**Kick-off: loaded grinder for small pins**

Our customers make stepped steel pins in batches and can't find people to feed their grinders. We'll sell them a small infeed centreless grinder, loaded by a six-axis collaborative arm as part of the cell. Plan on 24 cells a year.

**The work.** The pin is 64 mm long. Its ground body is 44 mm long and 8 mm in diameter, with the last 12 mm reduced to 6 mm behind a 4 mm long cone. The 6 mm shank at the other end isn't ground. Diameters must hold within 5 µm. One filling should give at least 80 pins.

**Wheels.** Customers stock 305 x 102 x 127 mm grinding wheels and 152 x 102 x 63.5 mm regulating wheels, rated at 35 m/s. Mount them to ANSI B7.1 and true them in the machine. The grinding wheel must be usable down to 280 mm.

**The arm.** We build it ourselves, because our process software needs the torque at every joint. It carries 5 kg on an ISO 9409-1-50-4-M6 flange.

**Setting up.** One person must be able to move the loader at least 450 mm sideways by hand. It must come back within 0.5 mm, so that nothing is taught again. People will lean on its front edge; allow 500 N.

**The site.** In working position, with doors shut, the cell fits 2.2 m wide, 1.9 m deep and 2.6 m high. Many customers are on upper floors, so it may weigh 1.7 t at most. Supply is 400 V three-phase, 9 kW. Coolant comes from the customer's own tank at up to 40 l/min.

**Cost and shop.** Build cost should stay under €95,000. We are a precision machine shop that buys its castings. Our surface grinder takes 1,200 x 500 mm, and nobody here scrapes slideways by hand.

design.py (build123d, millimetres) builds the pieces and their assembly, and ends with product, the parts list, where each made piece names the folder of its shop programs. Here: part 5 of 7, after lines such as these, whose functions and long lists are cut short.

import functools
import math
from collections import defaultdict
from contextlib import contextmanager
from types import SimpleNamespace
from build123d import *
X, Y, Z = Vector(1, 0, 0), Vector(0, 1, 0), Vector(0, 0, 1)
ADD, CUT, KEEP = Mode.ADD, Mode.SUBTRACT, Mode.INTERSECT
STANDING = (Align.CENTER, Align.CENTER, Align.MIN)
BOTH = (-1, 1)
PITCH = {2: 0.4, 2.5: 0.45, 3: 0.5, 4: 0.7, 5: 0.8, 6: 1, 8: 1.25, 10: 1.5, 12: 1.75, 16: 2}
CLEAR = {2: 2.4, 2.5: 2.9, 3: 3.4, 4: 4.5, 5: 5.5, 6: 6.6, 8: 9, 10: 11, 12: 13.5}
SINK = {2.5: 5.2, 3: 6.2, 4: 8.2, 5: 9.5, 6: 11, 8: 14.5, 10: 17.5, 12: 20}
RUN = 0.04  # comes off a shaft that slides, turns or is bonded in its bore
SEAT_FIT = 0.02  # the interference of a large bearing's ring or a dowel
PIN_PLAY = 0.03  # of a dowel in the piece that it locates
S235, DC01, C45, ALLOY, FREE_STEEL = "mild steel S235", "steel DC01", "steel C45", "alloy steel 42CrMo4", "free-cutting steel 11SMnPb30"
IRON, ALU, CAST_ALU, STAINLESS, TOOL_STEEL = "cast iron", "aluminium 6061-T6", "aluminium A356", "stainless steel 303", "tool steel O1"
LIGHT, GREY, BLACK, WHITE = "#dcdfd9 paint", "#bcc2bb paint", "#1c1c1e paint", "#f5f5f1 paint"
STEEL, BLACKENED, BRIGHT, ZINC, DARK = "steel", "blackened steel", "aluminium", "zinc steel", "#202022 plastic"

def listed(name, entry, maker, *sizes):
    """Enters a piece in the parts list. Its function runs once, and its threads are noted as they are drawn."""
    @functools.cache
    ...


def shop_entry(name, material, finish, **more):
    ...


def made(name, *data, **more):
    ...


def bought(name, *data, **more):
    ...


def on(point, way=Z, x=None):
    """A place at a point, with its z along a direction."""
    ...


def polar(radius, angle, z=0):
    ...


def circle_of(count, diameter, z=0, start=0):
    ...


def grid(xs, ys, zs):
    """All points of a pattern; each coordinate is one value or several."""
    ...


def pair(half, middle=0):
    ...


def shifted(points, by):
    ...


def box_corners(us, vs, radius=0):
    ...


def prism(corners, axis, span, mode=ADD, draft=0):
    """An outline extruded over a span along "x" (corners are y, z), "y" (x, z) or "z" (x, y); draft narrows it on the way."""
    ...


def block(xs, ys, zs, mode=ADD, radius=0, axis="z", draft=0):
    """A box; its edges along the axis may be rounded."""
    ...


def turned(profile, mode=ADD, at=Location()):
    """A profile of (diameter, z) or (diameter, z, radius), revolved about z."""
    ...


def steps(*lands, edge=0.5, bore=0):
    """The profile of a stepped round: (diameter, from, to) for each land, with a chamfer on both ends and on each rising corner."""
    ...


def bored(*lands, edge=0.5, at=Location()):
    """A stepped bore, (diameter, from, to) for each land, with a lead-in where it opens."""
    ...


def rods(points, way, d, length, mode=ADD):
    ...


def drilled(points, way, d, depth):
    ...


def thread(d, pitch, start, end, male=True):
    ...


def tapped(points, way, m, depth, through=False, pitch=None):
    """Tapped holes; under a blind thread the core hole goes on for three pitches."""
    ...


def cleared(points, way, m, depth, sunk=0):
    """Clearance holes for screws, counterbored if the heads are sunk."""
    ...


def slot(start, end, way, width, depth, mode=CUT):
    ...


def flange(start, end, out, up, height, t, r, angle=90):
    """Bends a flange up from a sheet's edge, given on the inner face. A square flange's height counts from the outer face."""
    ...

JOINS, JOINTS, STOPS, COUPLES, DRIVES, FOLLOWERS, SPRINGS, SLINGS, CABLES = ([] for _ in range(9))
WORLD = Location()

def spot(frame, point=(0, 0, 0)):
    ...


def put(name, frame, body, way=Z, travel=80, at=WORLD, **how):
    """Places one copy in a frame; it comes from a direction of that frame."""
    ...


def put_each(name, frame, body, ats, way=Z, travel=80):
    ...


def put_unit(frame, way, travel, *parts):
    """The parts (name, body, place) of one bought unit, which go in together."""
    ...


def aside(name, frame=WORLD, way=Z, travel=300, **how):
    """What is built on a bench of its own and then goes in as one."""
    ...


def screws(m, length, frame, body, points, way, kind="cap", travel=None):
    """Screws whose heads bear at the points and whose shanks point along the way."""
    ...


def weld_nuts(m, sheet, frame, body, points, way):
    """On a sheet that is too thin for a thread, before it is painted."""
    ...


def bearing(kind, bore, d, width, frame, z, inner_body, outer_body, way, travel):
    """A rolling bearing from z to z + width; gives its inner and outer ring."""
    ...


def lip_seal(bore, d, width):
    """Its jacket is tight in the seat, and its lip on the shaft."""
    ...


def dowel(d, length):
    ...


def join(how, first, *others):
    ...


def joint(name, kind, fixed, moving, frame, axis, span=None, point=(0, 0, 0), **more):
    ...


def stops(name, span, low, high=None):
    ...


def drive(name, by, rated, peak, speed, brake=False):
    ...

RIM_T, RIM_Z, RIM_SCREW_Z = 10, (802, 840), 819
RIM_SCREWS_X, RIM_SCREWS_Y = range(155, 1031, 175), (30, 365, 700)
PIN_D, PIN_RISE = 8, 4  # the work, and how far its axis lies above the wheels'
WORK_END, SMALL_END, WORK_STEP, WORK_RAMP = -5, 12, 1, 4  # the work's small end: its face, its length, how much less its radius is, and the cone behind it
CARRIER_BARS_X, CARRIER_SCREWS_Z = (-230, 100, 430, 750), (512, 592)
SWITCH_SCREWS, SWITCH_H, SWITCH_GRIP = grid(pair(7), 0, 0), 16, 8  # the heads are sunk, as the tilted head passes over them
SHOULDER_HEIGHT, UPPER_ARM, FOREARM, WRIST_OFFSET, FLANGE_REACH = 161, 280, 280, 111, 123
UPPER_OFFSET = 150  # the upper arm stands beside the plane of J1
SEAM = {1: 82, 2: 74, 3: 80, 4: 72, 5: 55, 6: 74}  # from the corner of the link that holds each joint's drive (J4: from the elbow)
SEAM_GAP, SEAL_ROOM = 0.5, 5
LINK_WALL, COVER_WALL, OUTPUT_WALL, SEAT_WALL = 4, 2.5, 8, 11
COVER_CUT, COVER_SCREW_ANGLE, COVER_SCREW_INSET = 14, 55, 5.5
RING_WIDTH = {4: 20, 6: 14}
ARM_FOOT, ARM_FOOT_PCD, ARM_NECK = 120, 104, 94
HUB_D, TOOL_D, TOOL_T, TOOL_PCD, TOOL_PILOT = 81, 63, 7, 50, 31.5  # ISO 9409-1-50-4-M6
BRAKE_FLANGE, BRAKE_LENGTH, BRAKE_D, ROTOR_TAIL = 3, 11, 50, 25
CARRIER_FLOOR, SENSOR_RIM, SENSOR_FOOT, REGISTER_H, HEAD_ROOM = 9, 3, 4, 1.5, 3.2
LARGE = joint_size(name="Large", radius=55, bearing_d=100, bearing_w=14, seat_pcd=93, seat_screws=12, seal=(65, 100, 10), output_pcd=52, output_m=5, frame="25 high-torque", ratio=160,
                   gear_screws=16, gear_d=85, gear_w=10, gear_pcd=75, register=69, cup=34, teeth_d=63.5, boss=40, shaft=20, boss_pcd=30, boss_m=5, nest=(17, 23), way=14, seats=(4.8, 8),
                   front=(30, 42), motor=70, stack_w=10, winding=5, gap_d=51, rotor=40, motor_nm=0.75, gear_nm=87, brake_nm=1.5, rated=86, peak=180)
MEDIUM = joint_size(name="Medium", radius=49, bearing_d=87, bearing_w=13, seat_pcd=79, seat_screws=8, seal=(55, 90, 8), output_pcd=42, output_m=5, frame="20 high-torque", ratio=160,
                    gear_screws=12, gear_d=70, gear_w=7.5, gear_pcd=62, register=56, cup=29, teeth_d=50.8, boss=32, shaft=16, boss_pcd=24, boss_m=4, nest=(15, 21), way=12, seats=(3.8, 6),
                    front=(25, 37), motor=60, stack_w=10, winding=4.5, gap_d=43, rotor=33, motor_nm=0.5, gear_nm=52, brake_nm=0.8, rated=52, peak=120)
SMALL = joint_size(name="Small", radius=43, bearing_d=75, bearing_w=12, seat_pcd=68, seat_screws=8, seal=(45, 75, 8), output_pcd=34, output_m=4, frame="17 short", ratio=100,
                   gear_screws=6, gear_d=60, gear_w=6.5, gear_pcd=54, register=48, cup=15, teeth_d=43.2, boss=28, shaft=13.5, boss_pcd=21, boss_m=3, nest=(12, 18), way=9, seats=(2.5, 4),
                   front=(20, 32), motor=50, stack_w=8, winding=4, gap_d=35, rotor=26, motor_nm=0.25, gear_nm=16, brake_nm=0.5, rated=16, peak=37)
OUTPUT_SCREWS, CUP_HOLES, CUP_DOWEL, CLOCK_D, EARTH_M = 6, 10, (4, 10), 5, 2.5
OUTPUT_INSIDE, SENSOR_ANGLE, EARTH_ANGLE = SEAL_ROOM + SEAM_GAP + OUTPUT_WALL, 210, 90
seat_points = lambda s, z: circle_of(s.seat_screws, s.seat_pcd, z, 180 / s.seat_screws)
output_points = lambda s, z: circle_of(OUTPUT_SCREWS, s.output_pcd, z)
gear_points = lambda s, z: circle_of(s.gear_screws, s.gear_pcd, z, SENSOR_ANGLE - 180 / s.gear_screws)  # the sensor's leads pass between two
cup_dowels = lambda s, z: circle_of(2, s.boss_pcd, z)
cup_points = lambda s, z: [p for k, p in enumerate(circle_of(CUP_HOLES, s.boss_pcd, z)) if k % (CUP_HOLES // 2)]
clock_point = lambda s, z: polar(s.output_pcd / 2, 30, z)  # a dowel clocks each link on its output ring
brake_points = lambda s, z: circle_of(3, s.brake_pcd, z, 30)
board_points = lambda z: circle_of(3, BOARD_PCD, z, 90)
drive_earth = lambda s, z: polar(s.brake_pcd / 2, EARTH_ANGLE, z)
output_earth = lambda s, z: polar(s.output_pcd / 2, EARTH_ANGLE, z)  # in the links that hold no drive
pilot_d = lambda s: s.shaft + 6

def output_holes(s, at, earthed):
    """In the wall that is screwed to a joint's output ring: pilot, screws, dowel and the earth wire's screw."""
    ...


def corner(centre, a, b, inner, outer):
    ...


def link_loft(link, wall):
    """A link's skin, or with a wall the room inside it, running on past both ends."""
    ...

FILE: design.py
def link_end(point, way, size, drive, ring=0, radius=None, earthed=False):
    """An end of a link, at its seam: it holds a drive, or is screwed to the output of its neighbour's."""
    output = Vector(point) + way * (-SEAL_ROOM if drive else SEAL_ROOM)
    return SimpleNamespace(size=size, drive=drive, ring=ring, earthed=earthed, radius=radius or size.radius, face=on(Vector(point) - way * (0 if drive else SEAM_GAP), way, Z), joint=on(output, way if drive else -way, Z))


def link(name, corners, spans, ends):
    return SimpleNamespace(name=name, corners=corners, spans=spans, ends=ends)


RL, RM, RS, BULGE = LARGE.radius, MEDIUM.radius, SMALL.radius, 52  # the arm swells at the ring of J4
PAST = 45  # the lofts are trimmed back to the seams
WAIST = UPPER_ARM / 2
LINKS = {k.name: k for k in (
    link("Shoulder", [corner((0, 0), (-Y, RL), (-X, RL), 8, 32)], [(-SEAM[1] - PAST, UPPER_OFFSET - SEAM[2] + PAST)],
         [link_end((0, -SEAM[1]), -Y, LARGE, True), link_end((SEAM[2] - UPPER_OFFSET, 0), -X, LARGE, False)]),
    link("Upper arm", [corner((0, 0), (X, RL), (Y, 48, (35, 48), (WAIST, 41)), 13, 48), corner((0, UPPER_ARM), (-Y, 47, (35, 47), (WAIST, 41)), (X, RM), 20, 47)],
         [(-SEAM[2] - PAST, WAIST), (-WAIST, SEAM[3] + PAST)], [link_end((SEAM[2], 0), X, LARGE, True), link_end((SEAM[3], UPPER_ARM), X, MEDIUM, True)]),
    link("Elbow", [corner((0, 0), (-X, RM), (-Y, RM, (10, RM), (55, BULGE)), 8, RM)], [(SEAM[3] - UPPER_OFFSET - PAST, SEAM[4] + PAST)],
         [link_end((SEAM[3] - UPPER_OFFSET, 0), -X, MEDIUM, False, earthed=True), link_end((0, -SEAM[4]), -Y, MEDIUM, False, RING_WIDTH[4], BULGE)]),
    link("Forearm", [corner((0, 0), (Y, 44, (30, 44), (85, 39), (FOREARM - SEAM[4] - 4, BULGE - 1)), (X, RS), 10, RS)], [(SEAM[4] - FOREARM - 20, SEAM[5] + PAST)],
         [link_end((0, FOREARM - SEAM[4]), Y, MEDIUM, True, radius=BULGE), link_end((SEAM[5], 0), X, SMALL, True)]),
    link("Wrist", [corner((0, 0), (-X, RS), (-Y, RS), 8, RS)], [(SEAM[5] - WRIST_OFFSET - PAST, SEAM[6] + PAST)],
         [link_end((SEAM[5] - WRIST_OFFSET, 0), -X, SMALL, False), link_end((0, -SEAM[6]), -Y, SMALL, True, RING_WIDTH[6])]))}
RING_WALL, COLLAR_WALL = 2.5, 6.5  # a ring's groove, and the metal under it


@functools.cache
def link_body(name, wall=0):
    return link_loft(LINKS[name], wall)


def cover_plane(c, offset=0):
    return on(c.centre + c.out * (COVER_CUT + offset), c.out, Z)


def cover_points(c):
    """Four screws on the slanted seam, a little inside the skin."""
    points = []
    for leg, other in (c.legs, c.legs[::-1]):
        side, high, _ = polar(leg[1] - COVER_SCREW_INSET, COVER_SCREW_ANGLE)
        points += [c.centre - other[0] * side + leg[0] * (side - COVER_CUT * math.sqrt(2)) + Z * high * k for k in BOTH]
    return points


def beyond(at, mode, d=150, length=90):
    with Locations(at):
        Cylinder(d / 2, length, align=STANDING, mode=mode)


def end_depth(end):
    """How far the solid ring at a link's end reaches in from its face."""
    return SEAL_ROOM - end.size.seat + SEAT_WALL if end.drive else OUTPUT_WALL


@functools.cache
def link_room(name):
    """The cored hollow: the room between the ends, less the cover screws' bosses and the collar, with clearance for the drives."""
    k = LINKS[name]
    with BuildPart() as room:
        add(link_body(name, LINK_WALL))
        for end in k.ends:
            beyond(end.face * Pos(0, 0, -end_depth(end)), CUT, 2 * end.radius + 2, 130)
            if end.ring > end_depth(end) - COLLAR_WALL and not end.drive:  # a collar carries the load under the ring's groove
                inside, root = 2 * (end.radius - RING_WALL - COLLAR_WALL), -end.ring - COLLAR_WALL
                turned([(inside, 0), (inside, root, 4), (inside + 20, root - 2), (inside + 20, 0)], CUT, end.face)
        for c in k.corners:
            rods([p + c.out * 4 for p in cover_points(c)], -c.out, 10, 15, CUT)
        for end in k.ends:
            if end.drive:
                with Locations(end.joint * Pos(0, 0, end.size.back - 8)):
                    Cylinder(end.size.gear_d / 2 + 1.2, end.size.seat - SEAT_WALL - end.size.back + 8, align=STANDING)
    return room.part


def seat_lands(s):
    """The bores of a drive's seat: the way for the motor, the fit of sensor and bearing, and that of the seal."""
    way, fit = (s.gear_d + 1, s.seat - SEAT_WALL - 1, s.seat), s.bearing_d
    return [way, (fit, s.seat, SEAL_ROOM)] if s.seal[1] == s.bearing_d else [way, (fit, s.seat, s.seal_z), (s.seal[1], s.seal_z, SEAL_ROOM)]


def make_link(name):
    """Sand-cast round a core; the seams, seats and cover faces are milled."""
    k = LINKS[name]
    with BuildPart() as casting:
        add(link_body(name))
        for end in k.ends:
            beyond(end.face, CUT, 2 * end.radius + 10)
        for c in k.corners:
            beyond(cover_plane(c), CUT, 170)
        add(link_room(name), mode=CUT)
        for end in k.ends:
            s, placed = end.size, lambda points: [spot(end.joint, p) for p in points]
            down = -Plane(end.joint).z_dir
            if end.ring:
                turned(box_corners((2 * (end.radius - RING_WALL), 2 * end.radius + 10), (-end.ring, 1)), CUT, end.face)
            if end.drive:
                bored(*seat_lands(s), at=end.joint)
                tapped(placed(seat_points(s, s.seat)), down, 3, 8)
            else:
                rods(placed([(0, 0, 0)]), -down, s.output_d, SEAL_ROOM + SEAM_GAP + 1)
                output_holes(s, end.joint, end.earthed)
        for c in k.corners:
            tapped(cover_points(c), -c.out, 3, 6.5)
    return casting.part


COVER_SEAT = 3  # under each screw's head


def make_cover(name, index):
    """The outer corner of a link, bedded on sealant."""
    c = LINKS[name].corners[index]
    with BuildPart(mode=Mode.PRIVATE) as hollow:
        add(link_body(name, COVER_WALL))
        beyond(cover_plane(c, -1), KEEP, 170)
        rods([p - c.out * 2 for p in cover_points(c)], c.out, 9, 50, CUT)
    with BuildPart() as cover:
        add(link_body(name))
        beyond(cover_plane(c), KEEP, 170)
        add(hollow.part, mode=CUT)
        cleared(cover_points(c), c.out, 3, COVER_SEAT)
        drilled([p + c.out * COVER_SEAT for p in cover_points(c)], c.out, SINK[3], 50)
    return cover.part


COVERS = {"Shoulder cover": ("Shoulder", 0), "Lower arm cover": ("Upper arm", 0), "Upper arm cover": ("Upper arm", 1),
          "Elbow cover": ("Elbow", 0), "Forearm cover": ("Forearm", 0), "Wrist cover": ("Wrist", 0)}
for name in LINKS:
    listed(name, shop_entry(name, CAST_ALU, WHITE), make_link, name)
for name, where in COVERS.items():
    listed(name, shop_entry(name, "PA12", WHITE), make_cover, *where)


# ================================================================ Loader: carrier, rolling table and pallet

CARRIER_X, CARRIER_Y, CARRIER_Z = (-315, 800), (-42, -30), (345, 838)
FRONT = CARRIER_Y[0]
WAY_FACE = FRONT + 0.5  # the rails' ground seats
WAYS_Z, WAY_X, WAY_SCREWS_X = (456, 650), (-296, 780), (-270, -150, -30, 90, 210, 330, 510, 570, 750)
WAY_SEATS = [pair(12, WAYS_Z[0]), (WAYS_Z[1] - 17, WAYS_Z[1] + 12)]
WAY_PINS = grid((-240, 60, 420, 720), WAY_FACE, WAYS_Z[1] - 13)  # the upper rail lies on them, and the lower one is set from it
SPARE_M4, SPARE_M6 = grid(range(-110, 451, 80), FRONT, 826), grid((-298, -278, -258, -132), FRONT, pair(11, 553))
CARRIAGE_X, CARRIAGE_Y, CARRIAGE_LOW, RUNNERS_X = (380, 720), (WAY_FACE - 44, WAY_FACE - 30), 410, (440, 660)
TABLE_X, TABLE_Y, TABLE_Z, TABLE_RIM, TABLE_TRAVEL = (148, 748), (-750, -75), (707, 722), 20, 520
GUSSET_T, GUSSET_LOW, TABLE_SINK, RUNNER_SINK = 15, 585, 6.5, 5
TABLE_GRID, TABLE_SPARES = grid((241, 463, 685), (-430, -570, -706), TABLE_Z[1]), grid((433, 626), -490, TABLE_Z[1])
TABLE_GUTTER = (8, 3)  # inside the rim: its width and depth
GUSSETS_X = (CARRIAGE_X[0] + GUSSET_T / 2, CARRIAGE_X[1] - GUSSET_T / 2)
GUSSET_SCREWS_Z, GUSSET_SCREWS_Y = (603, 690), (-150, -425, -510, -595, -680)
RUNNER_SCREWS = [p for x in RUNNERS_X for z in WAYS_Z for p in grid(pair(18, x), CARRIAGE_Y[0], pair(16, z))]
LOCK_AT, LOCK_TRAVEL = (550, CARRIAGE_Y[0], 553), 10
HOOD_SCREWS, TRAY_SCREWS = grid((-280, 60, 400, 760), FRONT, 714), grid((-280, 60, 400, 760), FRONT, 372)
STOP_T, BUFFER_H, BUFFER_AT = 8, 15, (0, sum(CARRIAGE_Y) / 2 - FRONT, 0)
BUMPERS = [Pos(CARRIAGE_X[0] - TABLE_TRAVEL - BUFFER_H, FRONT, LOCK_AT[2]), Pos(CARRIAGE_X[1] + BUFFER_H, FRONT, LOCK_AT[2]) * Rot(0, 180, 0)]
BUMPER_SCREWS, BUMPER_SLOTS = grid(-48, 0, pair(11)), [grid((-80, -40), 0, z) for z in pair(11)]
BELLOWS_END, BELLOWS_SCREWS = -298, grid(-308, FRONT, pair(28))
CHAIN_Z, CHAIN_Y, CHAIN_W, CHAIN_R, CHAIN_X = (348, 398), -68, 28, 45, (-295, 432, 610)
CHAIN_SCREWS, CHAIN_FOOT = grid((396, 412), CARRIAGE_Y[0], 421), grid((-262, -232), CHAIN_Y, CHAIN_Z[0])
CHAIN_END = (CHAIN_X[1], CHAIN_Y - 2 * CHAIN_R, sum(CHAIN_Z) / 2)
END_LINK, END_LINK_SCREWS, CONNECTOR_FLANGE = 30, grid(CHAIN_END[0], pair(8, CHAIN_END[1]), 412), 3.6
CHAIN_SOCKET, SOCKET_SCREWS = on(Vector(CHAIN_END) - X * 3, -X), grid(pair(14), pair(14), 0)
RIM_SCREW_LEVEL, TABLE_RIM_SPOTS = sum(TABLE_Z) / 2, (-230, 0, 230)
ARM_AT, RISER_H, RISER_BORE, RISER_PCD = (552, -286), 45, 72, 95
PALLET_X, PALLET_Y, PALLET_Z, NEST_PITCH, NEST_DEPTH = (142, 430), (-447, -127), (758, 788), 30, 22
NESTS = grid(range(166, 407, NEST_PITCH), range(-152, -423, -NEST_PITCH), PALLET_Z[1])
PALLET_POSTS = grid((PALLET_X[0] + 16, PALLET_X[1] - 16), (PALLET_Y[0] + 14, PALLET_Y[1] - 14), TABLE_Z[0])
PIN_LENGTH, PIN_BODY, SHANK_D, PINS_LOADED = 64, 44, 6, 5  # all of its body lies between the wheels; the fingers hold the shank, which is not ground
TABLE_SWITCH = (727.5, FRONT, 480)  # it sees the lower runner when the table is at work
SWITCH_PLACE = on(TABLE_SWITCH, -Y, -Z)
table_middle = lambda span: sum(span) / 2


@made("Carrier", S235, BLACK)
def make_carrier():
    """Both rails' seats are ground in one holding, and left bare."""
    with BuildPart() as plate:
        block(CARRIER_X, CARRIER_Y, CARRIER_Z, radius=3, axis="y")
        for zs in WAY_SEATS:
            block(CARRIER_X, (FRONT, WAY_FACE), zs, CUT)
        t = CARRIER_Y[1] - FRONT
        cleared(grid(RIM_SCREWS_X[:4], FRONT, RIM_SCREW_Z), Y, 6, t)
        cleared(grid(CARRIER_BARS_X, FRONT, CARRIER_SCREWS_Z), Y, 8, t)
        drilled(grid((LOCK_AT[0], LOCK_AT[0] - TABLE_TRAVEL), FRONT, LOCK_AT[2]), Y, 8.1, t)
        tapped(grid(WAY_SCREWS_X, WAY_FACE, WAYS_Z), Y, 5, CARRIER_Y[1] - WAY_FACE, True)
        tapped(HOOD_SCREWS + TRAY_SCREWS, Y, 5, t, True)
        drilled(WAY_PINS, Y, 6 - SEAT_FIT, t)
        tapped([spot(at, p) for at in BUMPERS for p in BUMPER_SCREWS] + SPARE_M6, Y, 6, t, True)
        tapped([p for z in WAYS_Z for p in shifted(BELLOWS_SCREWS, (0, 0, z))] + [spot(SWITCH_PLACE, p) for p in SWITCH_SCREWS] + SPARE_M4, Y, 4, t, True)
    return plate.part


@made("Carrier bar", ALU, BLACK)
def make_carrier_bar():
    with BuildPart() as bar:
        block(pair(20), (CARRIER_Y[1], 0), (350, 615))
        cleared(grid(0, CARRIER_Y[1], CARRIER_SCREWS_Z), Y, 8, 30)
    return bar.part


def angle_strip(xs, leg_z, shelf_z, depth, t):
    """A strip against the carrier, with a shelf bent forward at its lower edge."""
    block(xs, (FRONT - t, FRONT), (shelf_z + 2 * t, leg_z))
    flange(*grid(xs, FRONT - t, shelf_z + 2 * t), -Z, -Y, depth, t, t)


@made("Way hood", DC01, BLACK)
def make_way_hood():
    with BuildPart() as hood:
        angle_strip((-320, 795), 724, 697, 28, 2)
        cleared(HOOD_SCREWS, -Y, 5, 2)
    return hood.part


@made("Chain tray", DC01, BLACK)
def make_chain_tray():
    with BuildPart() as tray:
        angle_strip((-310, 790), 384, CHAIN_Z[0] - 3, 43, 3)
        cleared(TRAY_SCREWS, -Y, 5, 3)
        cleared(CHAIN_FOOT, -Z, 4, 3)
    return tray.part


@made("Table stop", S235, BLACK)
def make_table_stop():
    """Its bent end, x = 0, carries the buffer."""
    with BuildPart() as stop:
        bend = 1.5 * STOP_T
        block((-90, -bend - STOP_T), (-STOP_T, 0), pair(22))
        flange(*grid(-bend - STOP_T, -STOP_T, pair(22)), X, -Y, 56, STOP_T, bend)
        for ends in BUMPER_SLOTS:
            slot(*ends, -Y, CLEAR[6], STOP_T)
        tapped([BUFFER_AT], -X, 6, STOP_T, True)
    return stop.part


@bought("Table buffer", "rubber buffer 20 x 15 M6, one stud 8 mm", "rubber NR", "black rubber", 12)
def make_table_buffer():
    with BuildPart() as buffer:
        turned(steps((6, -STOP_T, 0), (20, 0, BUFFER_H)))
        thread(6, PITCH[6], (0, 0, -STOP_T), (0, 0, 0))
    return buffer.part


@made("Bellows end", ALU, BLACK)
def make_bellows_end():
    with BuildPart() as end:
        block((CARRIER_X[0] - 3, BELLOWS_END), (FRONT - 30, FRONT), pair(44))
        cleared(shifted(BELLOWS_SCREWS, (0, -30, 0)), Y, 4, 30, 18)
    return end.part


TABLE_WAY = "profile rail and carriage 20, standard, 1076 long, 17.8 kN"


@bought("Table rail", TABLE_WAY, "bearing steel", STEEL, 2400)
def make_table_rail():
    with BuildPart() as rail:
        side = [(0, 10), (-7, 10), (-9, 7.3), (-12, 7.3), (-14, 10), (-17.5, 10)]
        prism(side + [(y, -z) for y, z in side[::-1]], "x", WAY_X)
        cleared(grid(WAY_SCREWS_X, -17.5, 0), Y, 5, 17.5, 8.5)
    return rail.part


@bought("Table runner", TABLE_WAY, "bearing steel", STEEL, 300)
def make_table_runner():
    with BuildPart() as runner:
        block(pair(38.5), (-30, -4.6), pair(22))
        side = [(0, 10.05), (-7, 10.05), (-9, 7.35), (-12, 7.35), (-14, 10.05), (-17.8, 10.05)]
        prism(side + [(y, -z) for y, z in side[::-1]], "x", pair(40), CUT)
        tapped(grid(pair(18), -30, pair(16)), Y, 5, 8)
    return runner.part


@bought("Way bellows", "way cover bellows 88 x 34, sewn coated fabric", "fabric", "#19191b plastic", 180)
def make_way_bellows():
    with BuildPart() as bellows:
        folds = 28
        pitch = (CARRIAGE_X[0] - BELLOWS_END) / folds
        crests = [(BELLOWS_END + k * pitch / 2, FRONT - 36 + 11 * (k % 2)) for k in range(2 * folds + 1)]
        prism(crests + [(CARRIAGE_X[0], FRONT - 1), (BELLOWS_END, FRONT - 1)], "z", pair(44))
        prism([(x, y + 2) for x, y in crests] + [(CARRIAGE_X[0], FRONT), (BELLOWS_END, FRONT)], "z", pair(42), CUT)
    return bellows.part


CHAIN = "cable chain 28 x 50, radius 45, lying on its side, with end links"


@bought("Cable chain", CHAIN, "PA6", "#1b1b1d plastic", 900)
def make_cable_chain():
    with BuildPart() as chain:
        start, end, turn = CHAIN_X[0], CHAIN_X[1] + END_LINK, CHAIN_X[2]
        back = CHAIN_Y - 2 * CHAIN_R
        for half, zs, mode in ((CHAIN_W / 2, CHAIN_Z, ADD), (CHAIN_W / 2 - 3, (CHAIN_Z[0] + 4, CHAIN_Z[1] - 4), CUT)):
            prism([(start, CHAIN_Y + half), (turn + CHAIN_R + half, CHAIN_Y + half, CHAIN_R + half), (turn + CHAIN_R + half, back - half, CHAIN_R + half), (end, back - half), (end, back + half),
                   (turn + CHAIN_R - half, back + half, CHAIN_R - half), (turn + CHAIN_R - half, CHAIN_Y - half, CHAIN_R - half), (start, CHAIN_Y - half)], "z", zs, mode)
        windows = [(x, CHAIN_Y - CHAIN_W / 2) for x in range(start + 20, turn, 30)] + [(x, back - CHAIN_W / 2) for x in range(end + 20, turn, 30)]
        with Locations(*[(x, y, sum(CHAIN_Z) / 2) for x, y in windows]):
            Box(16, 8, 34, mode=CUT)
        cleared(CHAIN_FOOT, Z, 4, 4)
        drilled(shifted(CHAIN_FOOT, (0, 0, 4)), Z, 9, 50)
    return chain.part


@bought("Chain end link", CHAIN, "steel", ZINC, 120)
def make_chain_end_link():
    with BuildPart() as end:
        x, y, _ = CHAIN_END
        block((x, x + END_LINK), pair(CHAIN_W / 2, y), CHAIN_Z)
        block((x, x + END_LINK), pair(CHAIN_W / 2 - 3, y), (CHAIN_Z[0] + 4, CHAIN_Z[1] - 4), CUT)
        block((x, x + 8), pair(CHAIN_W / 2, y), (CHAIN_Z[1], 425))
        tapped(END_LINK_SCREWS, X, 4, 8, True)
    return end.part


@made("Chain bracket", DC01, BLACK)
def make_chain_bracket():
    with BuildPart() as bracket:
        t, face, zs = 3, CARRIAGE_Y[0], (CHAIN_Z[0], 432)
        block((386, CHAIN_X[1] - 2 * t), (face - t, face), zs)
        flange(*grid(CHAIN_X[1] - 2 * t, face - t, zs), X, -Y, 93.5, t, t)
        cleared(END_LINK_SCREWS, -X, 4, t)
        cleared(CHAIN_SCREWS, -Y, 5, t)
        drilled([CHAIN_END], -X, 26, t)
        tapped([spot(CHAIN_SOCKET, p) for p in SOCKET_SCREWS], X, 3, t, True)
    return bracket.part


@bought("Chain connector", "hybrid flange connector 25, keyed, with locking ring", "brass", "nickel", 90)
def make_chain_connector():
    with BuildPart() as connector:
        turned(steps((25, -3, 0), (28, 0, 25), edge=1, bore=16))
        block(pair(18), pair(18), (0, CONNECTOR_FLANGE), radius=3)
        drilled([(0, 0, 0)], Z, 16, CONNECTOR_FLANGE)
        cleared(SOCKET_SCREWS, Z, 3, CONNECTOR_FLANGE)
    return connector.part


@made("Carriage", S235, BLACK)
def make_carriage():
    """Ground on both faces; the runners' seats are left bare."""
    with BuildPart() as plate:
        t = CARRIAGE_Y[1] - CARRIAGE_Y[0]
        block(CARRIAGE_X, CARRIAGE_Y, (CARRIAGE_LOW, TABLE_Z[0]))
        cleared(RUNNER_SCREWS, Y, 5, t, RUNNER_SINK)
        cleared(grid(GUSSETS_X, CARRIAGE_Y[1], GUSSET_SCREWS_Z), -Y, 6, t)
        tapped([LOCK_AT], Y, 16, t, True, 1.5)
        tapped(CHAIN_SCREWS, Y, 5, t, True)
    return plate.part


@made("Gusset", S235, BLACK)
def make_gusset():
    with BuildPart() as gusset:
        root, top = CARRIAGE_Y[0], TABLE_Z[0]
        prism([(root, GUSSET_LOW), (root, top), (-740, top), (-740, top - 14, 5), (-525, GUSSET_LOW, 10)], "x", pair(GUSSET_T / 2))
        tapped(grid(0, root, GUSSET_SCREWS_Z), -Y, 6, 18)
        tapped(grid(0, GUSSET_SCREWS_Y, top), -Z, 6, 14)
    return gusset.part


PLUNGER = "index plunger M16x1.5, pin 8, travel 10, with rest position"


@bought("Plunger body", PLUNGER, "steel", BLACKENED, 60)
def make_plunger_body():
    with BuildPart() as body:
        turned(steps((16, -22, 0), (22, 0, 22)))
        bored((8.1, -22, -16), (12.1, -16, -2), (6.1, -2, 22), edge=0)
        thread(16, 1.5, (0, 0, -22), (0, 0, 0))
    return body.part


@bought("Plunger pin", PLUNGER, "steel", DARK, 40)
def make_plunger_pin():
    with BuildPart() as pin:
        turned(steps((8, -53, -16), (12, -16, -2 - LOCK_TRAVEL), (6, -2 - LOCK_TRAVEL, 22), (20, 22, 30), (33, 30, 42), edge=0))
    return pin.part


@made("Table", ALU, "#17181b anodised")
def make_table():
    with BuildPart() as table:
        t, (mx, my) = TABLE_Z[1] - TABLE_Z[0], (table_middle(TABLE_X), table_middle(TABLE_Y))
        width, floor = TABLE_GUTTER[0], TABLE_Z[1] - TABLE_GUTTER[1]
        block(TABLE_X, TABLE_Y, (TABLE_Z[0], floor))
        block(*[(low + width, high - width) for low, high in (TABLE_X, TABLE_Y)], (floor, TABLE_Z[1]))
        cleared(grid(GUSSETS_X, GUSSET_SCREWS_Y, TABLE_Z[1]), -Z, 6, t, TABLE_SINK)
        cleared(PALLET_POSTS, Z, 6, t)
        cleared(shifted(circle_of(4, RISER_PCD, TABLE_Z[0]), ARM_AT), Z, 8, t)
        drilled(shifted(circle_of(2, RISER_PCD, TABLE_Z[0], 45), ARM_AT), Z, 6 + PIN_PLAY, t)
        tapped(TABLE_GRID, -Z, 6, t, True)
        tapped(TABLE_SPARES, -Z, 10, t, True)
        for y, way in zip(TABLE_Y, (Y, -Y)):
            tapped(grid([mx + v for v in TABLE_RIM_SPOTS], y, RIM_SCREW_LEVEL), way, 5, 12)
        for x, way in zip(TABLE_X, (X, -X)):
            tapped(grid(x, [my + v for v in TABLE_RIM_SPOTS], RIM_SCREW_LEVEL), way, 5, 12)
    return table.part


def make_table_rim(length):
    """Along x; y = 0 lies against the table."""
    with BuildPart() as rim:
        block(pair(length / 2), (-TABLE_RIM, 0), (TABLE_Z[0], TABLE_Z[0] + TABLE_RIM))
        cleared(grid(TABLE_RIM_SPOTS, -TABLE_RIM, RIM_SCREW_LEVEL), Y, 5, TABLE_RIM, 5.5)
    return rim.part


make_table_end_rim = listed("Table end rim", shop_entry("Table end rim", ALU, "#17181b anodised"), make_table_rim, TABLE_X[1] - TABLE_X[0] + 2 * TABLE_RIM)
make_table_side_rim = listed("Table side rim", shop_entry("Table side rim", ALU, "#17181b anodised"), make_table_rim, TABLE_Y[1] - TABLE_Y[0])


@made("Pallet", "acetal (POM)", "#4b4b49 plastic")
def make_pallet():
    with BuildPart() as pallet:
        block(PALLET_X, PALLET_Y, PALLET_Z, radius=3)
        drilled(NESTS, -Z, PIN_D + 0.2, NEST_DEPTH)
        tapped([(x, y, PALLET_Z[0]) for x, y, _ in PALLET_POSTS], Z, 6, 16)
    return pallet.part


@made("Pallet post", ALU, BRIGHT)
def make_pallet_post():
    with BuildPart() as post:
        turned(steps((16, 0, PALLET_Z[0] - TABLE_Z[1]), bore=CLEAR[6]))
    return post.part

@bought("Work pin", "work blank, stepped steel pin 8 x 64", "steel", "#4a4a4c steel", 19, prop=True)
def make_work_pin():
    with BuildPart() as pin:
        small = PIN_D - 2 * WORK_STEP
        turned([(0, 0), (small, 0), (small, SMALL_END), (PIN_D, SMALL_END + WORK_RAMP), (PIN_D, PIN_BODY), (SHANK_D, PIN_BODY), (SHANK_D, PIN_LENGTH - 0.3), (SHANK_D - 0.6, PIN_LENGTH), (0, PIN_LENGTH)])
    return pin.part


BASE_TURN = 14  # the arm's connector points right and a little to the rear
foot_points = lambda z: circle_of(4, ARM_FOOT_PCD, z, 45)
foot_dowels = lambda z: circle_of(2, ARM_FOOT_PCD, z, 90)
RISER_DOWELS = circle_of(2, RISER_PCD, 0, 45 - BASE_TURN)


@made("Riser", ALU, BRIGHT)
def make_riser():
    with BuildPart() as riser:
        turned(steps((ARM_FOOT, 0, RISER_H), bore=RISER_BORE))
        tapped(circle_of(4, RISER_PCD, 0, -BASE_TURN), Z, 8, 18)
        tapped(foot_points(RISER_H), -Z, 6, 14)
        drilled(RISER_DOWELS, Z, 6 - SEAT_FIT, 10)
        drilled(foot_dowels(RISER_H), -Z, 6 - SEAT_FIT, 10)
    return riser.part


def put_loader():
    put_each("Carrier bar", WORLD, "frame", [Pos(x, 0, 0) for x in CARRIER_BARS_X], -Y, 20)
    carrier = put("Carrier", WORLD, "frame", -Y, 20)
    screws(8, 55, WORLD, "frame", grid(CARRIER_BARS_X, FRONT, CARRIER_SCREWS_Z), Y)
    screws(6, 35, WORLD, "frame", grid(RIM_SCREWS_X[:4], FRONT, RIM_SCREW_Z), Y, "button")
    join("press", carrier, *put_each(dowel(6, 14), WORLD, "frame", [on(p, Y) for p in shifted(WAY_PINS, (0, -3, 0))], -Y, 20))
    for z in WAYS_Z:
        put_unit(Pos(0, WAY_FACE, z), -Y, 20, ("Table rail", "frame", WORLD), *[("Table runner", "table", Pos(x, 0, 0)) for x in RUNNERS_X])
    screws(5, 20, WORLD, "frame", grid(WAY_SCREWS_X, WAY_FACE - 9, WAYS_Z), Y)
    put("Way hood", WORLD, "frame", -Y, 50)
    with aside("chain tray", WORLD, -Y, 50):
        weld_nuts(4, put("Chain tray", WORLD, "frame"), WORLD, "frame", shifted(CHAIN_FOOT, (0, 0, -3)), -Z)
    screws(5, 10, WORLD, "frame", shifted(HOOD_SCREWS, (0, -2, 0)) + shifted(TRAY_SCREWS, (0, -3, 0)), Y, "button")
    put_unit(WORLD, -Y, 60, ("Cable chain", "frame", WORLD), ("Chain end link", "table", WORLD))
    screws(4, 10, WORLD, "frame", shifted(CHAIN_FOOT, (0, 0, 4)), -Z, travel=58)
    put_each("Table stop", WORLD, "frame", BUMPERS, -Y, 50)
    screws(6, 20, WORLD, "frame", [spot(at, (x, -STOP_T, z)) for at in BUMPERS for x, _, z in BUMPER_SCREWS], Y)
    bumpers = [put("Table buffer", at, "frame", X, 12, on(BUFFER_AT, X)) for at in BUMPERS]
    put("Proximity switch", SWITCH_PLACE, "frame", Z, 20)
    screws(4, 14, SWITCH_PLACE, "frame", shifted(SWITCH_SCREWS, (0, 0, SWITCH_GRIP)), -Z)
    ends = put_each("Bellows end", WORLD, "frame", [Pos(0, 0, z) for z in WAYS_Z], -Y, 40)
    screws(4, 20, WORLD, "frame", [p for z in WAYS_Z for p in shifted(BELLOWS_SCREWS, (0, -12, z))], Y)
    covers = put_each("Way bellows", WORLD, "frame", [Pos(0, 0, z) for z in WAYS_Z], -Y, 45)
    with aside("carriage", WORLD, None, path=[[0, -20, 0], [0, 0, 450]]):
        carriage = put("Carriage", WORLD, "table")
        put_each("Gusset", WORLD, "table", [Pos(x, 0, 0) for x in GUSSETS_X], -Y, 20)
        screws(6, 30, WORLD, "table", grid(GUSSETS_X, CARRIAGE_Y[1], GUSSET_SCREWS_Z), -Y)
    for bellows, end in zip(covers, ends):
        join("glue", bellows, end, carriage)  # self-adhesive hook-and-loop tape
        SLINGS.append([bellows, "frame", "table"])
    screws(5, 16, WORLD, "table", shifted(RUNNER_SCREWS, (0, RUNNER_SINK, 0)), Y)
    put("Chain bracket", WORLD, "table", -Y, 120)
    screws(5, 12, WORLD, "table", shifted(CHAIN_SCREWS, (0, -3, 0)), Y)
    screws(4, 10, WORLD, "table", shifted(END_LINK_SCREWS, (-3, 0, 0)), X)
    put("Chain connector", CHAIN_SOCKET, "table", Z, 10)
    screws(3, 6, CHAIN_SOCKET, "table", shifted(SOCKET_SCREWS, (0, 0, CONNECTOR_FLANGE)), -Z)
    lock = on(LOCK_AT, -Y)
    plunger = put_unit(lock, Z, 60, ("Plunger body", "table", WORLD), ("Plunger pin", "lock pin", WORLD))
    with aside("table top", WORLD, Z, 30):
        put("Table", WORLD, "table")
        mx, my = table_middle(TABLE_X), table_middle(TABLE_Y)
        for name, x, y, turn in (("Table side rim", TABLE_X[0], my, -90), ("Table side rim", TABLE_X[1], my, 90), ("Table end rim", mx, TABLE_Y[0], 0), ("Table end rim", mx, TABLE_Y[1], 180)):
            edge = Pos(x, y, 0) * Rot(0, 0, turn)
            put(name, edge, "table", -Y, 20)
            screws(5, 25, edge, "table", grid(TABLE_RIM_SPOTS, 5.5 - TABLE_RIM, RIM_SCREW_LEVEL), Y)
    screws(6, 20, WORLD, "table", grid(GUSSETS_X, GUSSET_SCREWS_Y, TABLE_Z[1] - TABLE_SINK), -Z, travel=30)
    put_each("Pallet post", WORLD, "table", [Pos(x, y, TABLE_Z[1]) for x, y, _ in PALLET_POSTS], Z, 10)
    pallet = put("Pallet", WORLD, "table", Z, 10)
    screws(6, 65, WORLD, "table", PALLET_POSTS, Z)
    for pin in put_each("Work pin", WORLD, "table", [Pos(x, y, z - NEST_DEPTH) for x, y, z in NESTS[:PINS_LOADED]], Z, 25):
        join("rests", pin, pallet)
    joint("lock pin", "slide", "table", "lock pin", lock, Z, (0, LOCK_TRAVEL), holds_by=plunger)
    stops("lock pin", (0, LOCK_TRAVEL), plunger)
    joint("table", "slide", "frame", "table", WORLD, X, (-TABLE_TRAVEL, 0), (LOCK_AT[0], FRONT, LOCK_AT[2]), after={"lock pin": LOCK_TRAVEL}, holds_by=[plunger[1], carrier])
    stops("table", (-TABLE_TRAVEL, 0), (carriage, bumpers[0]), (carriage, bumpers[1]))


FOOT_T, NECK_Z, BASE_FLAT, BOX_END, BOX_Z = 10, 56, 46, 185, 32
BASE_FACE = SHOULDER_HEIGHT - SEAM[1] - SEAM_GAP
BASE_OUTPUT = SHOULDER_HEIGHT - SEAM[1] + SEAL_ROOM
BASE_TOP_FACE, TOOL_LEAD_AT, TOOL_SOCKET_PITCH = on((0, 0, BASE_OUTPUT), -Z), (95, -20.5, BOX_Z), 1
BOX_FLAT = ((BASE_FLAT, ARM_FOOT / 2), pair(50), (FOOT_T + 2, NECK_Z - 3))
BATTERY_AT = (140, -TOOL_LEAD_AT[1], BOX_Z)
BOX_SCREWS = grid(BASE_FLAT, pair(25), BOX_Z - 6)


@made("Arm base", ALU, "#161618 anodised")
def make_arm_base():
    with BuildPart() as base:
        turned([(0, 0), (ARM_FOOT - 1, 0), (ARM_FOOT, 0.5), (ARM_FOOT, FOOT_T + 2), (114, FOOT_T + 5), (101, NECK_Z), (ARM_NECK, NECK_Z), (ARM_NECK, BASE_FACE), (LARGE.output_d, BASE_FACE),
                (LARGE.output_d, BASE_OUTPUT - 0.5), (LARGE.output_d - 1, BASE_OUTPUT), (0, BASE_OUTPUT)])
        bored((RISER_BORE, 0, BASE_FACE - OUTPUT_WALL), (pilot_d(LARGE), BASE_FACE - OUTPUT_WALL, BASE_OUTPUT))
        output_holes(LARGE, BASE_TOP_FACE, True)
        drilled(foot_dowels(0), Z, 6 + PIN_PLAY, 10)
        cleared(foot_points(0), Z, 6, FOOT_T)
        drilled(foot_points(FOOT_T), Z, 12, BASE_FACE)
        block(*BOX_FLAT, CUT)
        drilled([(BASE_FLAT, 0, BOX_Z)], -X, 23.5, 16)
        tapped(BOX_SCREWS, -X, 4, 9.5)
    return base.part


@made("Connector box", ALU, "#161618 anodised")
def make_connector_box():
    with BuildPart() as box:
        block((BASE_FLAT, BASE_FLAT + 6), pair(31), pair(19, BOX_Z))
        block((BASE_FLAT + 6, BOX_END), pair(20.5), pair(19, BOX_Z))
        drilled([(BASE_FLAT, 0, BOX_Z)], X, 23.5, BOX_END - BASE_FLAT)
        tapped([(BOX_END, 0, BOX_Z)], -X, 25, 16, True, 1.5)
        tapped([TOOL_LEAD_AT], Y, 8, 10.5, True, TOOL_SOCKET_PITCH)
        tapped([BATTERY_AT], -Y, 16, 13, True, 1)
        cleared(BOX_SCREWS, X, 4, 6)
    return box.part


@bought("Arm socket", "circular hybrid connector M25 x 1.5, keyed, with locking ring, IP67", "brass", "nickel", 180)
def make_arm_socket():
    with BuildPart() as socket:
        turned(steps((25, -13, 0), (40, 0, 6), (60, 6, 20), (40, 20, 36), edge=1.5))
        thread(25, 1.5, (0, 0, -13), (0, 0, 0))
    return socket.part


@bought("Encoder battery", "sealed battery holder M16 x 1 with a lithium half-AA cell, 3.6 V 1.2 Ah", "brass and plastic", DARK, 35)
def make_encoder_battery():
    with BuildPart() as holder:
        turned(steps((16, -8, 0), (20, 0, 34), edge=1))
        thread(16, 1, (0, 0, -8), (0, 0, 0))
    return holder.part


def make_light_ring(d, bore, width):
    with BuildPart() as ring:
        turned(steps((d, 0, width), bore=bore + 0.4))
    return ring.part


GREEN = "#6fb81c plastic"
make_base_ring = listed("Base ring", shop_entry("Base ring", "PA12", GREEN), make_light_ring, 106, ARM_NECK, BASE_FACE - NECK_Z)
make_elbow_ring = listed("Elbow ring", shop_entry("Elbow ring", "PA12", GREEN), make_light_ring, 2 * BULGE + 1, 2 * (BULGE - RING_WALL), RING_WIDTH[4])
make_wrist_ring = listed("Wrist ring", shop_entry("Wrist ring", "PA12", GREEN), make_light_ring, 2 * RS, 2 * (RS - RING_WALL), RING_WIDTH[6])

# Hub, flange and gripper are measured from the output face of J6.
TOOL_FACE = FLANGE_REACH - SEAM[6] + SEAL_ROOM
HUB_FACE, HUB_BORE_D, HUB_SOCKET_Z = TOOL_FACE - TOOL_T, 42, 30
SPOT_D, SPOT_DEPTH = 16, 1  # a flat seat for the socket's gasket
HUB_SOCKET, HUB_MARK = (SPOT_DEPTH - HUB_D / 2, 0, HUB_SOCKET_Z), -45  # and the angle of J6's zero mark
PLATE_T, COLUMN_T, COLUMN_END, GRIPPER_LEAN, JAW_STROKE = 9, 24, 64, 35, 4
COLUMN_TOP = TOOL_FACE + PLATE_T
hub_points = lambda z: circle_of(4, 52, z, 22.5)
tool_points = lambda z: circle_of(4, TOOL_PCD, z, 45)
COLUMN_POCKETS = [(pair(17), sorted((COLUMN_T / 2 * side, (COLUMN_T / 2 - 3) * side)), (COLUMN_TOP + 6, COLUMN_TOP + 52)) for side in BOTH]
COLUMN_SCREWS = grid(pair(9), 0, COLUMN_TOP)
GRIPPER_SEAT = on(Vector(15, 0, COLUMN_TOP + COLUMN_END) + Vector(math.sin(math.radians(GRIPPER_LEAN)), 0, -math.cos(math.radians(GRIPPER_LEAN))) * 21,
                  (math.cos(math.radians(GRIPPER_LEAN)), 0, math.sin(math.radians(GRIPPER_LEAN))))
GRIPPER_SCREWS = grid(pair(15.5), 0, 0)
FORK_DEPTH = GRIPPER_SEAT.position.X / math.cos(math.radians(GRIPPER_LEAN))  # from a seat to where the leads part


@made("Tool hub", ALU, "#161618 anodised")
def make_tool_hub():
    with BuildPart() as hub:
        face = SEAL_ROOM + SEAM_GAP
        turned(steps((SMALL.output_d, 0, face), (HUB_D, face, HUB_FACE - 4), (HUB_D - 10, HUB_FACE - 4, HUB_FACE)))
        bored((pilot_d(SMALL), 0, face + OUTPUT_WALL), (HUB_BORE_D, face + OUTPUT_WALL, HUB_FACE))
        output_holes(SMALL, WORLD, True)
        tapped(hub_points(HUB_FACE), -Z, 4, 9)
        drilled([polar(HUB_D / 2, HUB_MARK, face + 6)], polar(-1, HUB_MARK), 3, 2)
        drilled([HUB_SOCKET], -X, SPOT_D, SPOT_DEPTH + 1)
        tapped([HUB_SOCKET], X, 8, 21, True, TOOL_SOCKET_PITCH)
    return hub.part


@bought("Tool socket", "sensor connector M8, 8 poles, keyed, mounting thread M8 x 1 with gasket, with plug", "brass and plastic", DARK, 12)
def make_tool_socket():
    with BuildPart() as socket:
        turned(steps((8, -8, 0), (15, 0, 4), (11, 4, 12), (6, 12, 18), bore=4))
        thread(8, TOOL_SOCKET_PITCH, (0, 0, -8), (0, 0, 0))
    return socket.part


@made("Tool flange", STAINLESS, BRIGHT)
def make_tool_flange():
    with BuildPart() as plate:
        turned(steps((HUB_BORE_D - RUN, HUB_FACE - 3, HUB_FACE), (TOOL_D, HUB_FACE, TOOL_FACE)))
        bored((8, HUB_FACE - 3, TOOL_FACE - 5), (TOOL_PILOT, TOOL_FACE - 5, TOOL_FACE))
        cleared(hub_points(TOOL_FACE), -Z, 4, TOOL_T, 4.2)
        tapped(tool_points(TOOL_FACE), -Z, 6, TOOL_T, True)
        drilled([(TOOL_PCD / 2, 0, TOOL_FACE)], -Z, 6, TOOL_T)
    return plate.part


@made("Gripper plate", ALU, "#a9adb0 anodised")
def make_gripper_plate():
    with BuildPart() as plate:
        turned(steps((TOOL_PILOT - RUN, TOOL_FACE - 4, TOOL_FACE), (TOOL_D, TOOL_FACE, COLUMN_TOP), bore=6))
        cleared(tool_points(COLUMN_TOP), -Z, 6, PLATE_T, 5.5)
        cleared(shifted(COLUMN_SCREWS, (0, 0, -PLATE_T - 4)), Z, 5, PLATE_T + 4, 5.5)
        drilled([(TOOL_PCD / 2, 0, TOOL_FACE)], Z, 6 - SEAT_FIT, PLATE_T)
    return plate.part


@made("Gripper column", ALU, "#a9adb0 anodised")
def make_gripper_column():
    with BuildPart() as column:
        crest = (GRIPPER_SEAT * Pos(21, 0, 0)).position
        side = [(25, COLUMN_TOP), (25, crest.Z - 11, 8), (crest.X, crest.Z), (15, COLUMN_TOP + COLUMN_END)]
        prism(side + [(-x, *rest) for x, *rest in side[::-1]], "y", pair(COLUMN_T / 2))
        for pocket in COLUMN_POCKETS:
            block(*pocket, CUT, 5, "y")
        tapped(COLUMN_SCREWS, Z, 5, 11)
        tapped([(0, 0, COLUMN_TOP + COLUMN_END)], -Z, 6, 9)
        drilled([(0, 0, COLUMN_TOP)], Z, 5, COLUMN_END)
        for turn in (0, 180):
            seat = Rot(0, 0, turn) * GRIPPER_SEAT
            tapped([(seat * Pos(*p)).position for p in GRIPPER_SCREWS], -Plane(seat).z_dir, 3, 7.5)
            drilled([seat.position], -Plane(seat).z_dir, 4, FORK_DEPTH)
    return column.part


GRIPPER = "servo gripper, parallel, with rack and pinion, 8 mm stroke, 40 N, 24 V"
JAW_FLOOR, GRIPPER_TOP, JAW_TOP_Z = 38, 46, 53


@bought("Gripper", GRIPPER, "aluminium", "#a5a39a anodised", 140)
def make_gripper():
    with BuildPart() as body:
        block(pair(20), pair(12), (0, 5), radius=2)
        block(pair(11), pair(19), (5, GRIPPER_TOP), radius=2)
        block(pair(6), pair(16), (JAW_FLOOR, JAW_FLOOR + 5), CUT)
        block(pair(4), pair(16), (JAW_FLOOR, GRIPPER_TOP), CUT)
        for side in BOTH:  # sensor grooves
            block(sorted((9 * side, 12 * side)), pair(2), (5, JAW_FLOOR - 2), CUT)
        cleared(GRIPPER_SCREWS, Z, 3, 5)
    return body.part


@bought("Gripper jaw", GRIPPER, "steel", STEEL, 15)
def make_gripper_jaw():
    with BuildPart() as jaw:
        block((0.15, 5.95), (JAW_STROKE - 16, 16), (JAW_FLOOR + 0.05, JAW_FLOOR + 4.95))
        block((0.15, 3.95), (7, 16), (JAW_FLOOR + 4.95, GRIPPER_TOP + 0.3))
        block(pair(6), (7, 19), (GRIPPER_TOP + 0.3, JAW_TOP_Z))
        tapped([(0, 15, JAW_TOP_Z)], -Z, 3, 4.8)
    return jaw.part


FINGER_FACE, FINGER_TIP = SHANK_D / 2 + JAW_STROKE - 1, JAW_TOP_Z + 26
FINGER_GROOVE = (*grid(0, FINGER_FACE, (JAW_TOP_Z - 1, FINGER_TIP + 1)), 4, 1)  # its edges centre the work


@made("Finger", STAINLESS, "#77746c steel")
def make_finger():
    with BuildPart() as finger:
        heel = JAW_TOP_Z + 4
        prism([(FINGER_FACE, JAW_TOP_Z), (19, JAW_TOP_Z), (19, heel), (11.5, heel), (11.5, FINGER_TIP), (FINGER_FACE, FINGER_TIP)], "x", pair(6))
        slot(*FINGER_GROOVE[:2], Y, *FINGER_GROOVE[2:])
        cleared([(0, 15, JAW_TOP_Z)], Z, 3, 4)
    return finger.part


@bought("Camera", "miniature industrial camera with lens, 24 V 2 W", "aluminium", DARK, 60)
def make_camera():
    with BuildPart() as camera:
        turned(steps((6, -7, 0), (29, 0, 12), (22, 12, 22)))
        thread(6, 1, (0, 0, -7), (0, 0, 0))
    return camera.part


POSE_J1, POSE_LEAN, POSE_RISE, POSE_TOOL = -5, 6, 10, -8
ARM_RANGE = {1: 400, 2: 360, 3: 635, 4: 380, 5: 360, 6: 450}
ARM_SPEED = {1: 150, 2: 150, 3: 180, 4: 225, 5: 225, 6: 225}
ARM_ROOT = Pos(*ARM_AT, TABLE_Z[1] + RISER_H)
ARM_BASE = ARM_ROOT * Rot(0, 0, BASE_TURN)
AT_SHOULDER = ARM_ROOT * Rot(0, 0, POSE_J1) * Pos(0, 0, SHOULDER_HEIGHT)
AT_UPPER = AT_SHOULDER * Rot(90 - POSE_LEAN, 0, 0) * Pos(-UPPER_OFFSET, 0, 0)
AT_ELBOW = AT_UPPER * Pos(UPPER_OFFSET, UPPER_ARM, 0) * Rot(POSE_LEAN - POSE_RISE - 90, 0, 0)
AT_FOREARM = AT_ELBOW * Pos(0, -FOREARM, 0)
AT_WRIST = AT_FOREARM * Pos(WRIST_OFFSET, 0, 0) * Rot(90 + POSE_RISE, 0, 0)
LINK_AT = {"Shoulder": AT_SHOULDER * Rot(90, 0, 0), "Upper arm": AT_UPPER, "Elbow": AT_ELBOW, "Forearm": AT_FOREARM, "Wrist": AT_WRIST}
end_at = lambda name, index: LINK_AT[name] * LINKS[name].ends[index].joint
BASE_END = ARM_BASE * BASE_TOP_FACE
TOOL_AT = end_at("Wrist", 1) * Rot(0, 0, 90 + POSE_TOOL)
# Each joint: the link and end that hold its drive, the body on its output, and the place of that body's screws
ARM_JOINTS = {1: ("Shoulder", 0, "table", BASE_END), 2: ("Upper arm", 0, "shoulder", end_at("Shoulder", 1)), 3: ("Upper arm", 1, "elbow", end_at("Elbow", 0)),
              4: ("Forearm", 0, "elbow", end_at("Elbow", 1)), 5: ("Forearm", 1, "wrist", end_at("Wrist", 0)), 6: ("Wrist", 1, "tool", TOOL_AT)}
ARM_CHAIN = ("table", "shoulder", "upper arm", "elbow", "forearm", "wrist", "tool")


def joint_drive(n):
    """The size of a joint, the place of its drive, and the body that holds it."""
    name, index, _, _ = ARM_JOINTS[n]
    return LINKS[name].ends[index].size, end_at(name, index), name.lower()


def put_joint(n):
    """Builds one joint's drive on the bench, and slides it into its link."""
    name, _, output, out_at = ARM_JOINTS[n]
    (s, at, case), rotor = joint_drive(n), f"J{n} rotor"
    part = lambda word: f"{s.name} {word}"
    with aside(f"J{n} drive", at, Z, 120):
        carrier = put(part("motor carrier"), at, case)
        inner, outer = bearing("ball bearing", *s.front, 7, at, s.gear - 7, rotor, case, Z, 12)
        with aside(f"J{n} motor", at, -Z, 65):
            shaft = put(part("rotor shaft"), at, rotor)
            stator, magnets = put_unit(at, -Z, 40, (part("stator"), case, WORLD), (part("rotor"), rotor, WORLD))
        _, disc = put_unit(at, -Z, 25, (part("brake"), case, WORLD), (part("brake disc"), rotor, WORLD))
        screws(2.5, 8, at, case, brake_points(s, s.back - BRAKE_FLANGE) + [drive_earth(s, s.back - BRAKE_FLANGE)], Z)
        _, wave = put_unit(at, Z, 15, (part("circular spline"), case, WORLD), (part("wave generator"), rotor, WORLD))
        put(part("torque sensor"), at, case, Z, 12)
        screws(3, 20 if s is LARGE else 16, at, case, gear_points(s, s.gear + s.gear_w + SENSOR_FOOT), -Z)
        with aside(f"J{n} output pack", at, Z, 105):
            ring, _ = put_unit(WORLD, Z, 10, (part("output ring"), output, out_at), (part("outer ring"), case, at))
            liner = put(part("output shaft"), out_at, output, Z, 105)
            cup = put(part("flexspline"), out_at, output, -Z, 95)
            pins = put_each("Cup dowel", out_at, output, [Pos(*p) for p in cup_dowels(s, -s.bearing_w - 3)], -Z, 12)
            screws(s.boss_m, 10, out_at, output, cup_points(s, -s.bearing_w - 3), Z)
            join("press", ring, *pins, put(dowel(CLOCK_D, 14), out_at, output, Z, 10, Pos(*clock_point(s, -7))))
        nest = bearing("ball bearing", *s.nest, 4, at, s.tail, output, rotor, -Z, 8)
        code = put("Encoder ring", at, rotor, -Z, 8, Pos(0, 0, s.tail))
        put_each("Board spacer", at, case, [Pos(*p) for p in board_points(s.board)], -Z, 8)
        board = put("Joint board", at, case, -Z, 8, Pos(0, 0, s.board) * Rot(0, 180, 0))
        screws(2.5, 12, at, case, board_points(s.face), Z)
        join("glue", board, put("Motor plug", at, case, -Z, 8, Pos(0, 0, s.face)))
    screws(3, 14 if s is SMALL else 16, at, case, seat_points(s, s.seal_z - HEAD_ROOM), -Z)
    seal = put(lip_seal(*s.seal), at, case, Z, 12, Pos(0, 0, s.seal_z))
    join("glue", carrier, stator, outer)  # retaining compound
    join("glue", shaft, magnets, disc, code, nest[1])
    join("press", shaft, inner, wave)
    join("press", liner, ring, nest[0])
    join("press", f"{name}-1", seal)

    way = 1 if output == ARM_CHAIN[n] else -1
    joint(f"J{n}", "hinge", ARM_CHAIN[n - 1], ARM_CHAIN[n], at, Z * way, pair(ARM_RANGE[n] / 2))
    joint(rotor, "hinge", case, rotor, at, Z * way, point=(0, 0, s.gear))
    COUPLES.append({"follows": rotor, "drive": f"J{n}", "ratio": -s.ratio * way, "between": [wave, cup], "unit": True})
    drive(f"J{n}", (stator, magnets), s.rated, s.peak, ARM_SPEED[n], True)


def screw_output(n, earthed=False):
    (_, _, output, at), s = ARM_JOINTS[n], joint_drive(n)[0]
    screws(s.output_m, 20, at, output, output_points(s, OUTPUT_INSIDE), -Z)
    if earthed:
        screws(EARTH_M, 8, at, output, [output_earth(s, OUTPUT_INSIDE)], -Z)


def put_link(name, joints, onto=None, ring=None):
    """Loads a link's drives on the bench, and brings it to the joint that it hangs on."""
    def build():
        casting = put(name, LINK_AT[name], name.lower())
        if ring:
            join("glue", casting, put(ring, LINK_AT[name] * LINKS[name].ends[1].face, name.lower(), Z, 25, Pos(0, 0, -LINKS[name].ends[1].ring)))
        for n in joints:
            put_joint(n)
    if onto is None:
        return build()
    with aside(name.lower(), ARM_JOINTS[onto][3], Z if ARM_JOINTS[onto][2] == name.lower() else -Z, 20):
        build()


def put_gripper():
    with aside("gripper", TOOL_AT, Z, 15):
        plate = put("Gripper plate", TOOL_AT, "tool")
        put("Gripper column", TOOL_AT, "tool", Z, 10)
        screws(5, 16, TOOL_AT, "tool", shifted(COLUMN_SCREWS, (0, 0, 1.5 - PLATE_T)), Z)
        join("press", plate, put(dowel(6, 14), TOOL_AT, "tool", -Z, 20, Pos(TOOL_PCD / 2, 0, TOOL_FACE - 5)))
    screws(6, 10, TOOL_AT, "tool", tool_points(COLUMN_TOP - 5.5), -Z)
    put("Camera", TOOL_AT, "tool", Z, 12, Pos(0, 0, COLUMN_TOP + COLUMN_END))
    for hand, turn in (("load", 0), ("unload", 180)):
        seat, jaws = TOOL_AT * Rot(0, 0, turn) * GRIPPER_SEAT, (f"{hand} jaw", f"{hand} second jaw")
        body, *racks = put_unit(seat, Z, 10, ("Gripper", "tool", WORLD), *[("Gripper jaw", jaw, Rot(0, 0, a)) for jaw, a in zip(jaws, (0, 180))])
        screws(3, 10, seat, "tool", shifted(GRIPPER_SCREWS, (0, 0, 5)), -Z)
        for jaw, rack, angle in zip(jaws, racks, (0, 180)):
            at = seat * Rot(0, 0, angle)
            put("Finger", at, jaw, Z, 10)
            screws(3, 8, at, jaw, [(0, 15, JAW_TOP_Z + 4)], -Z)
            joint(jaw, "slide", "tool", jaw, at, -Y, (0, JAW_STROKE), (0, 0, JAW_FLOOR + 2))
            stops(jaw, (0, JAW_STROKE), (rack, body))
        COUPLES.append({"follows": jaws[1], "drive": jaws[0], "ratio": 1, "between": racks[::-1], "unit": True})
        drive(jaws[0], (body, racks[0]), 40, 60, 50)
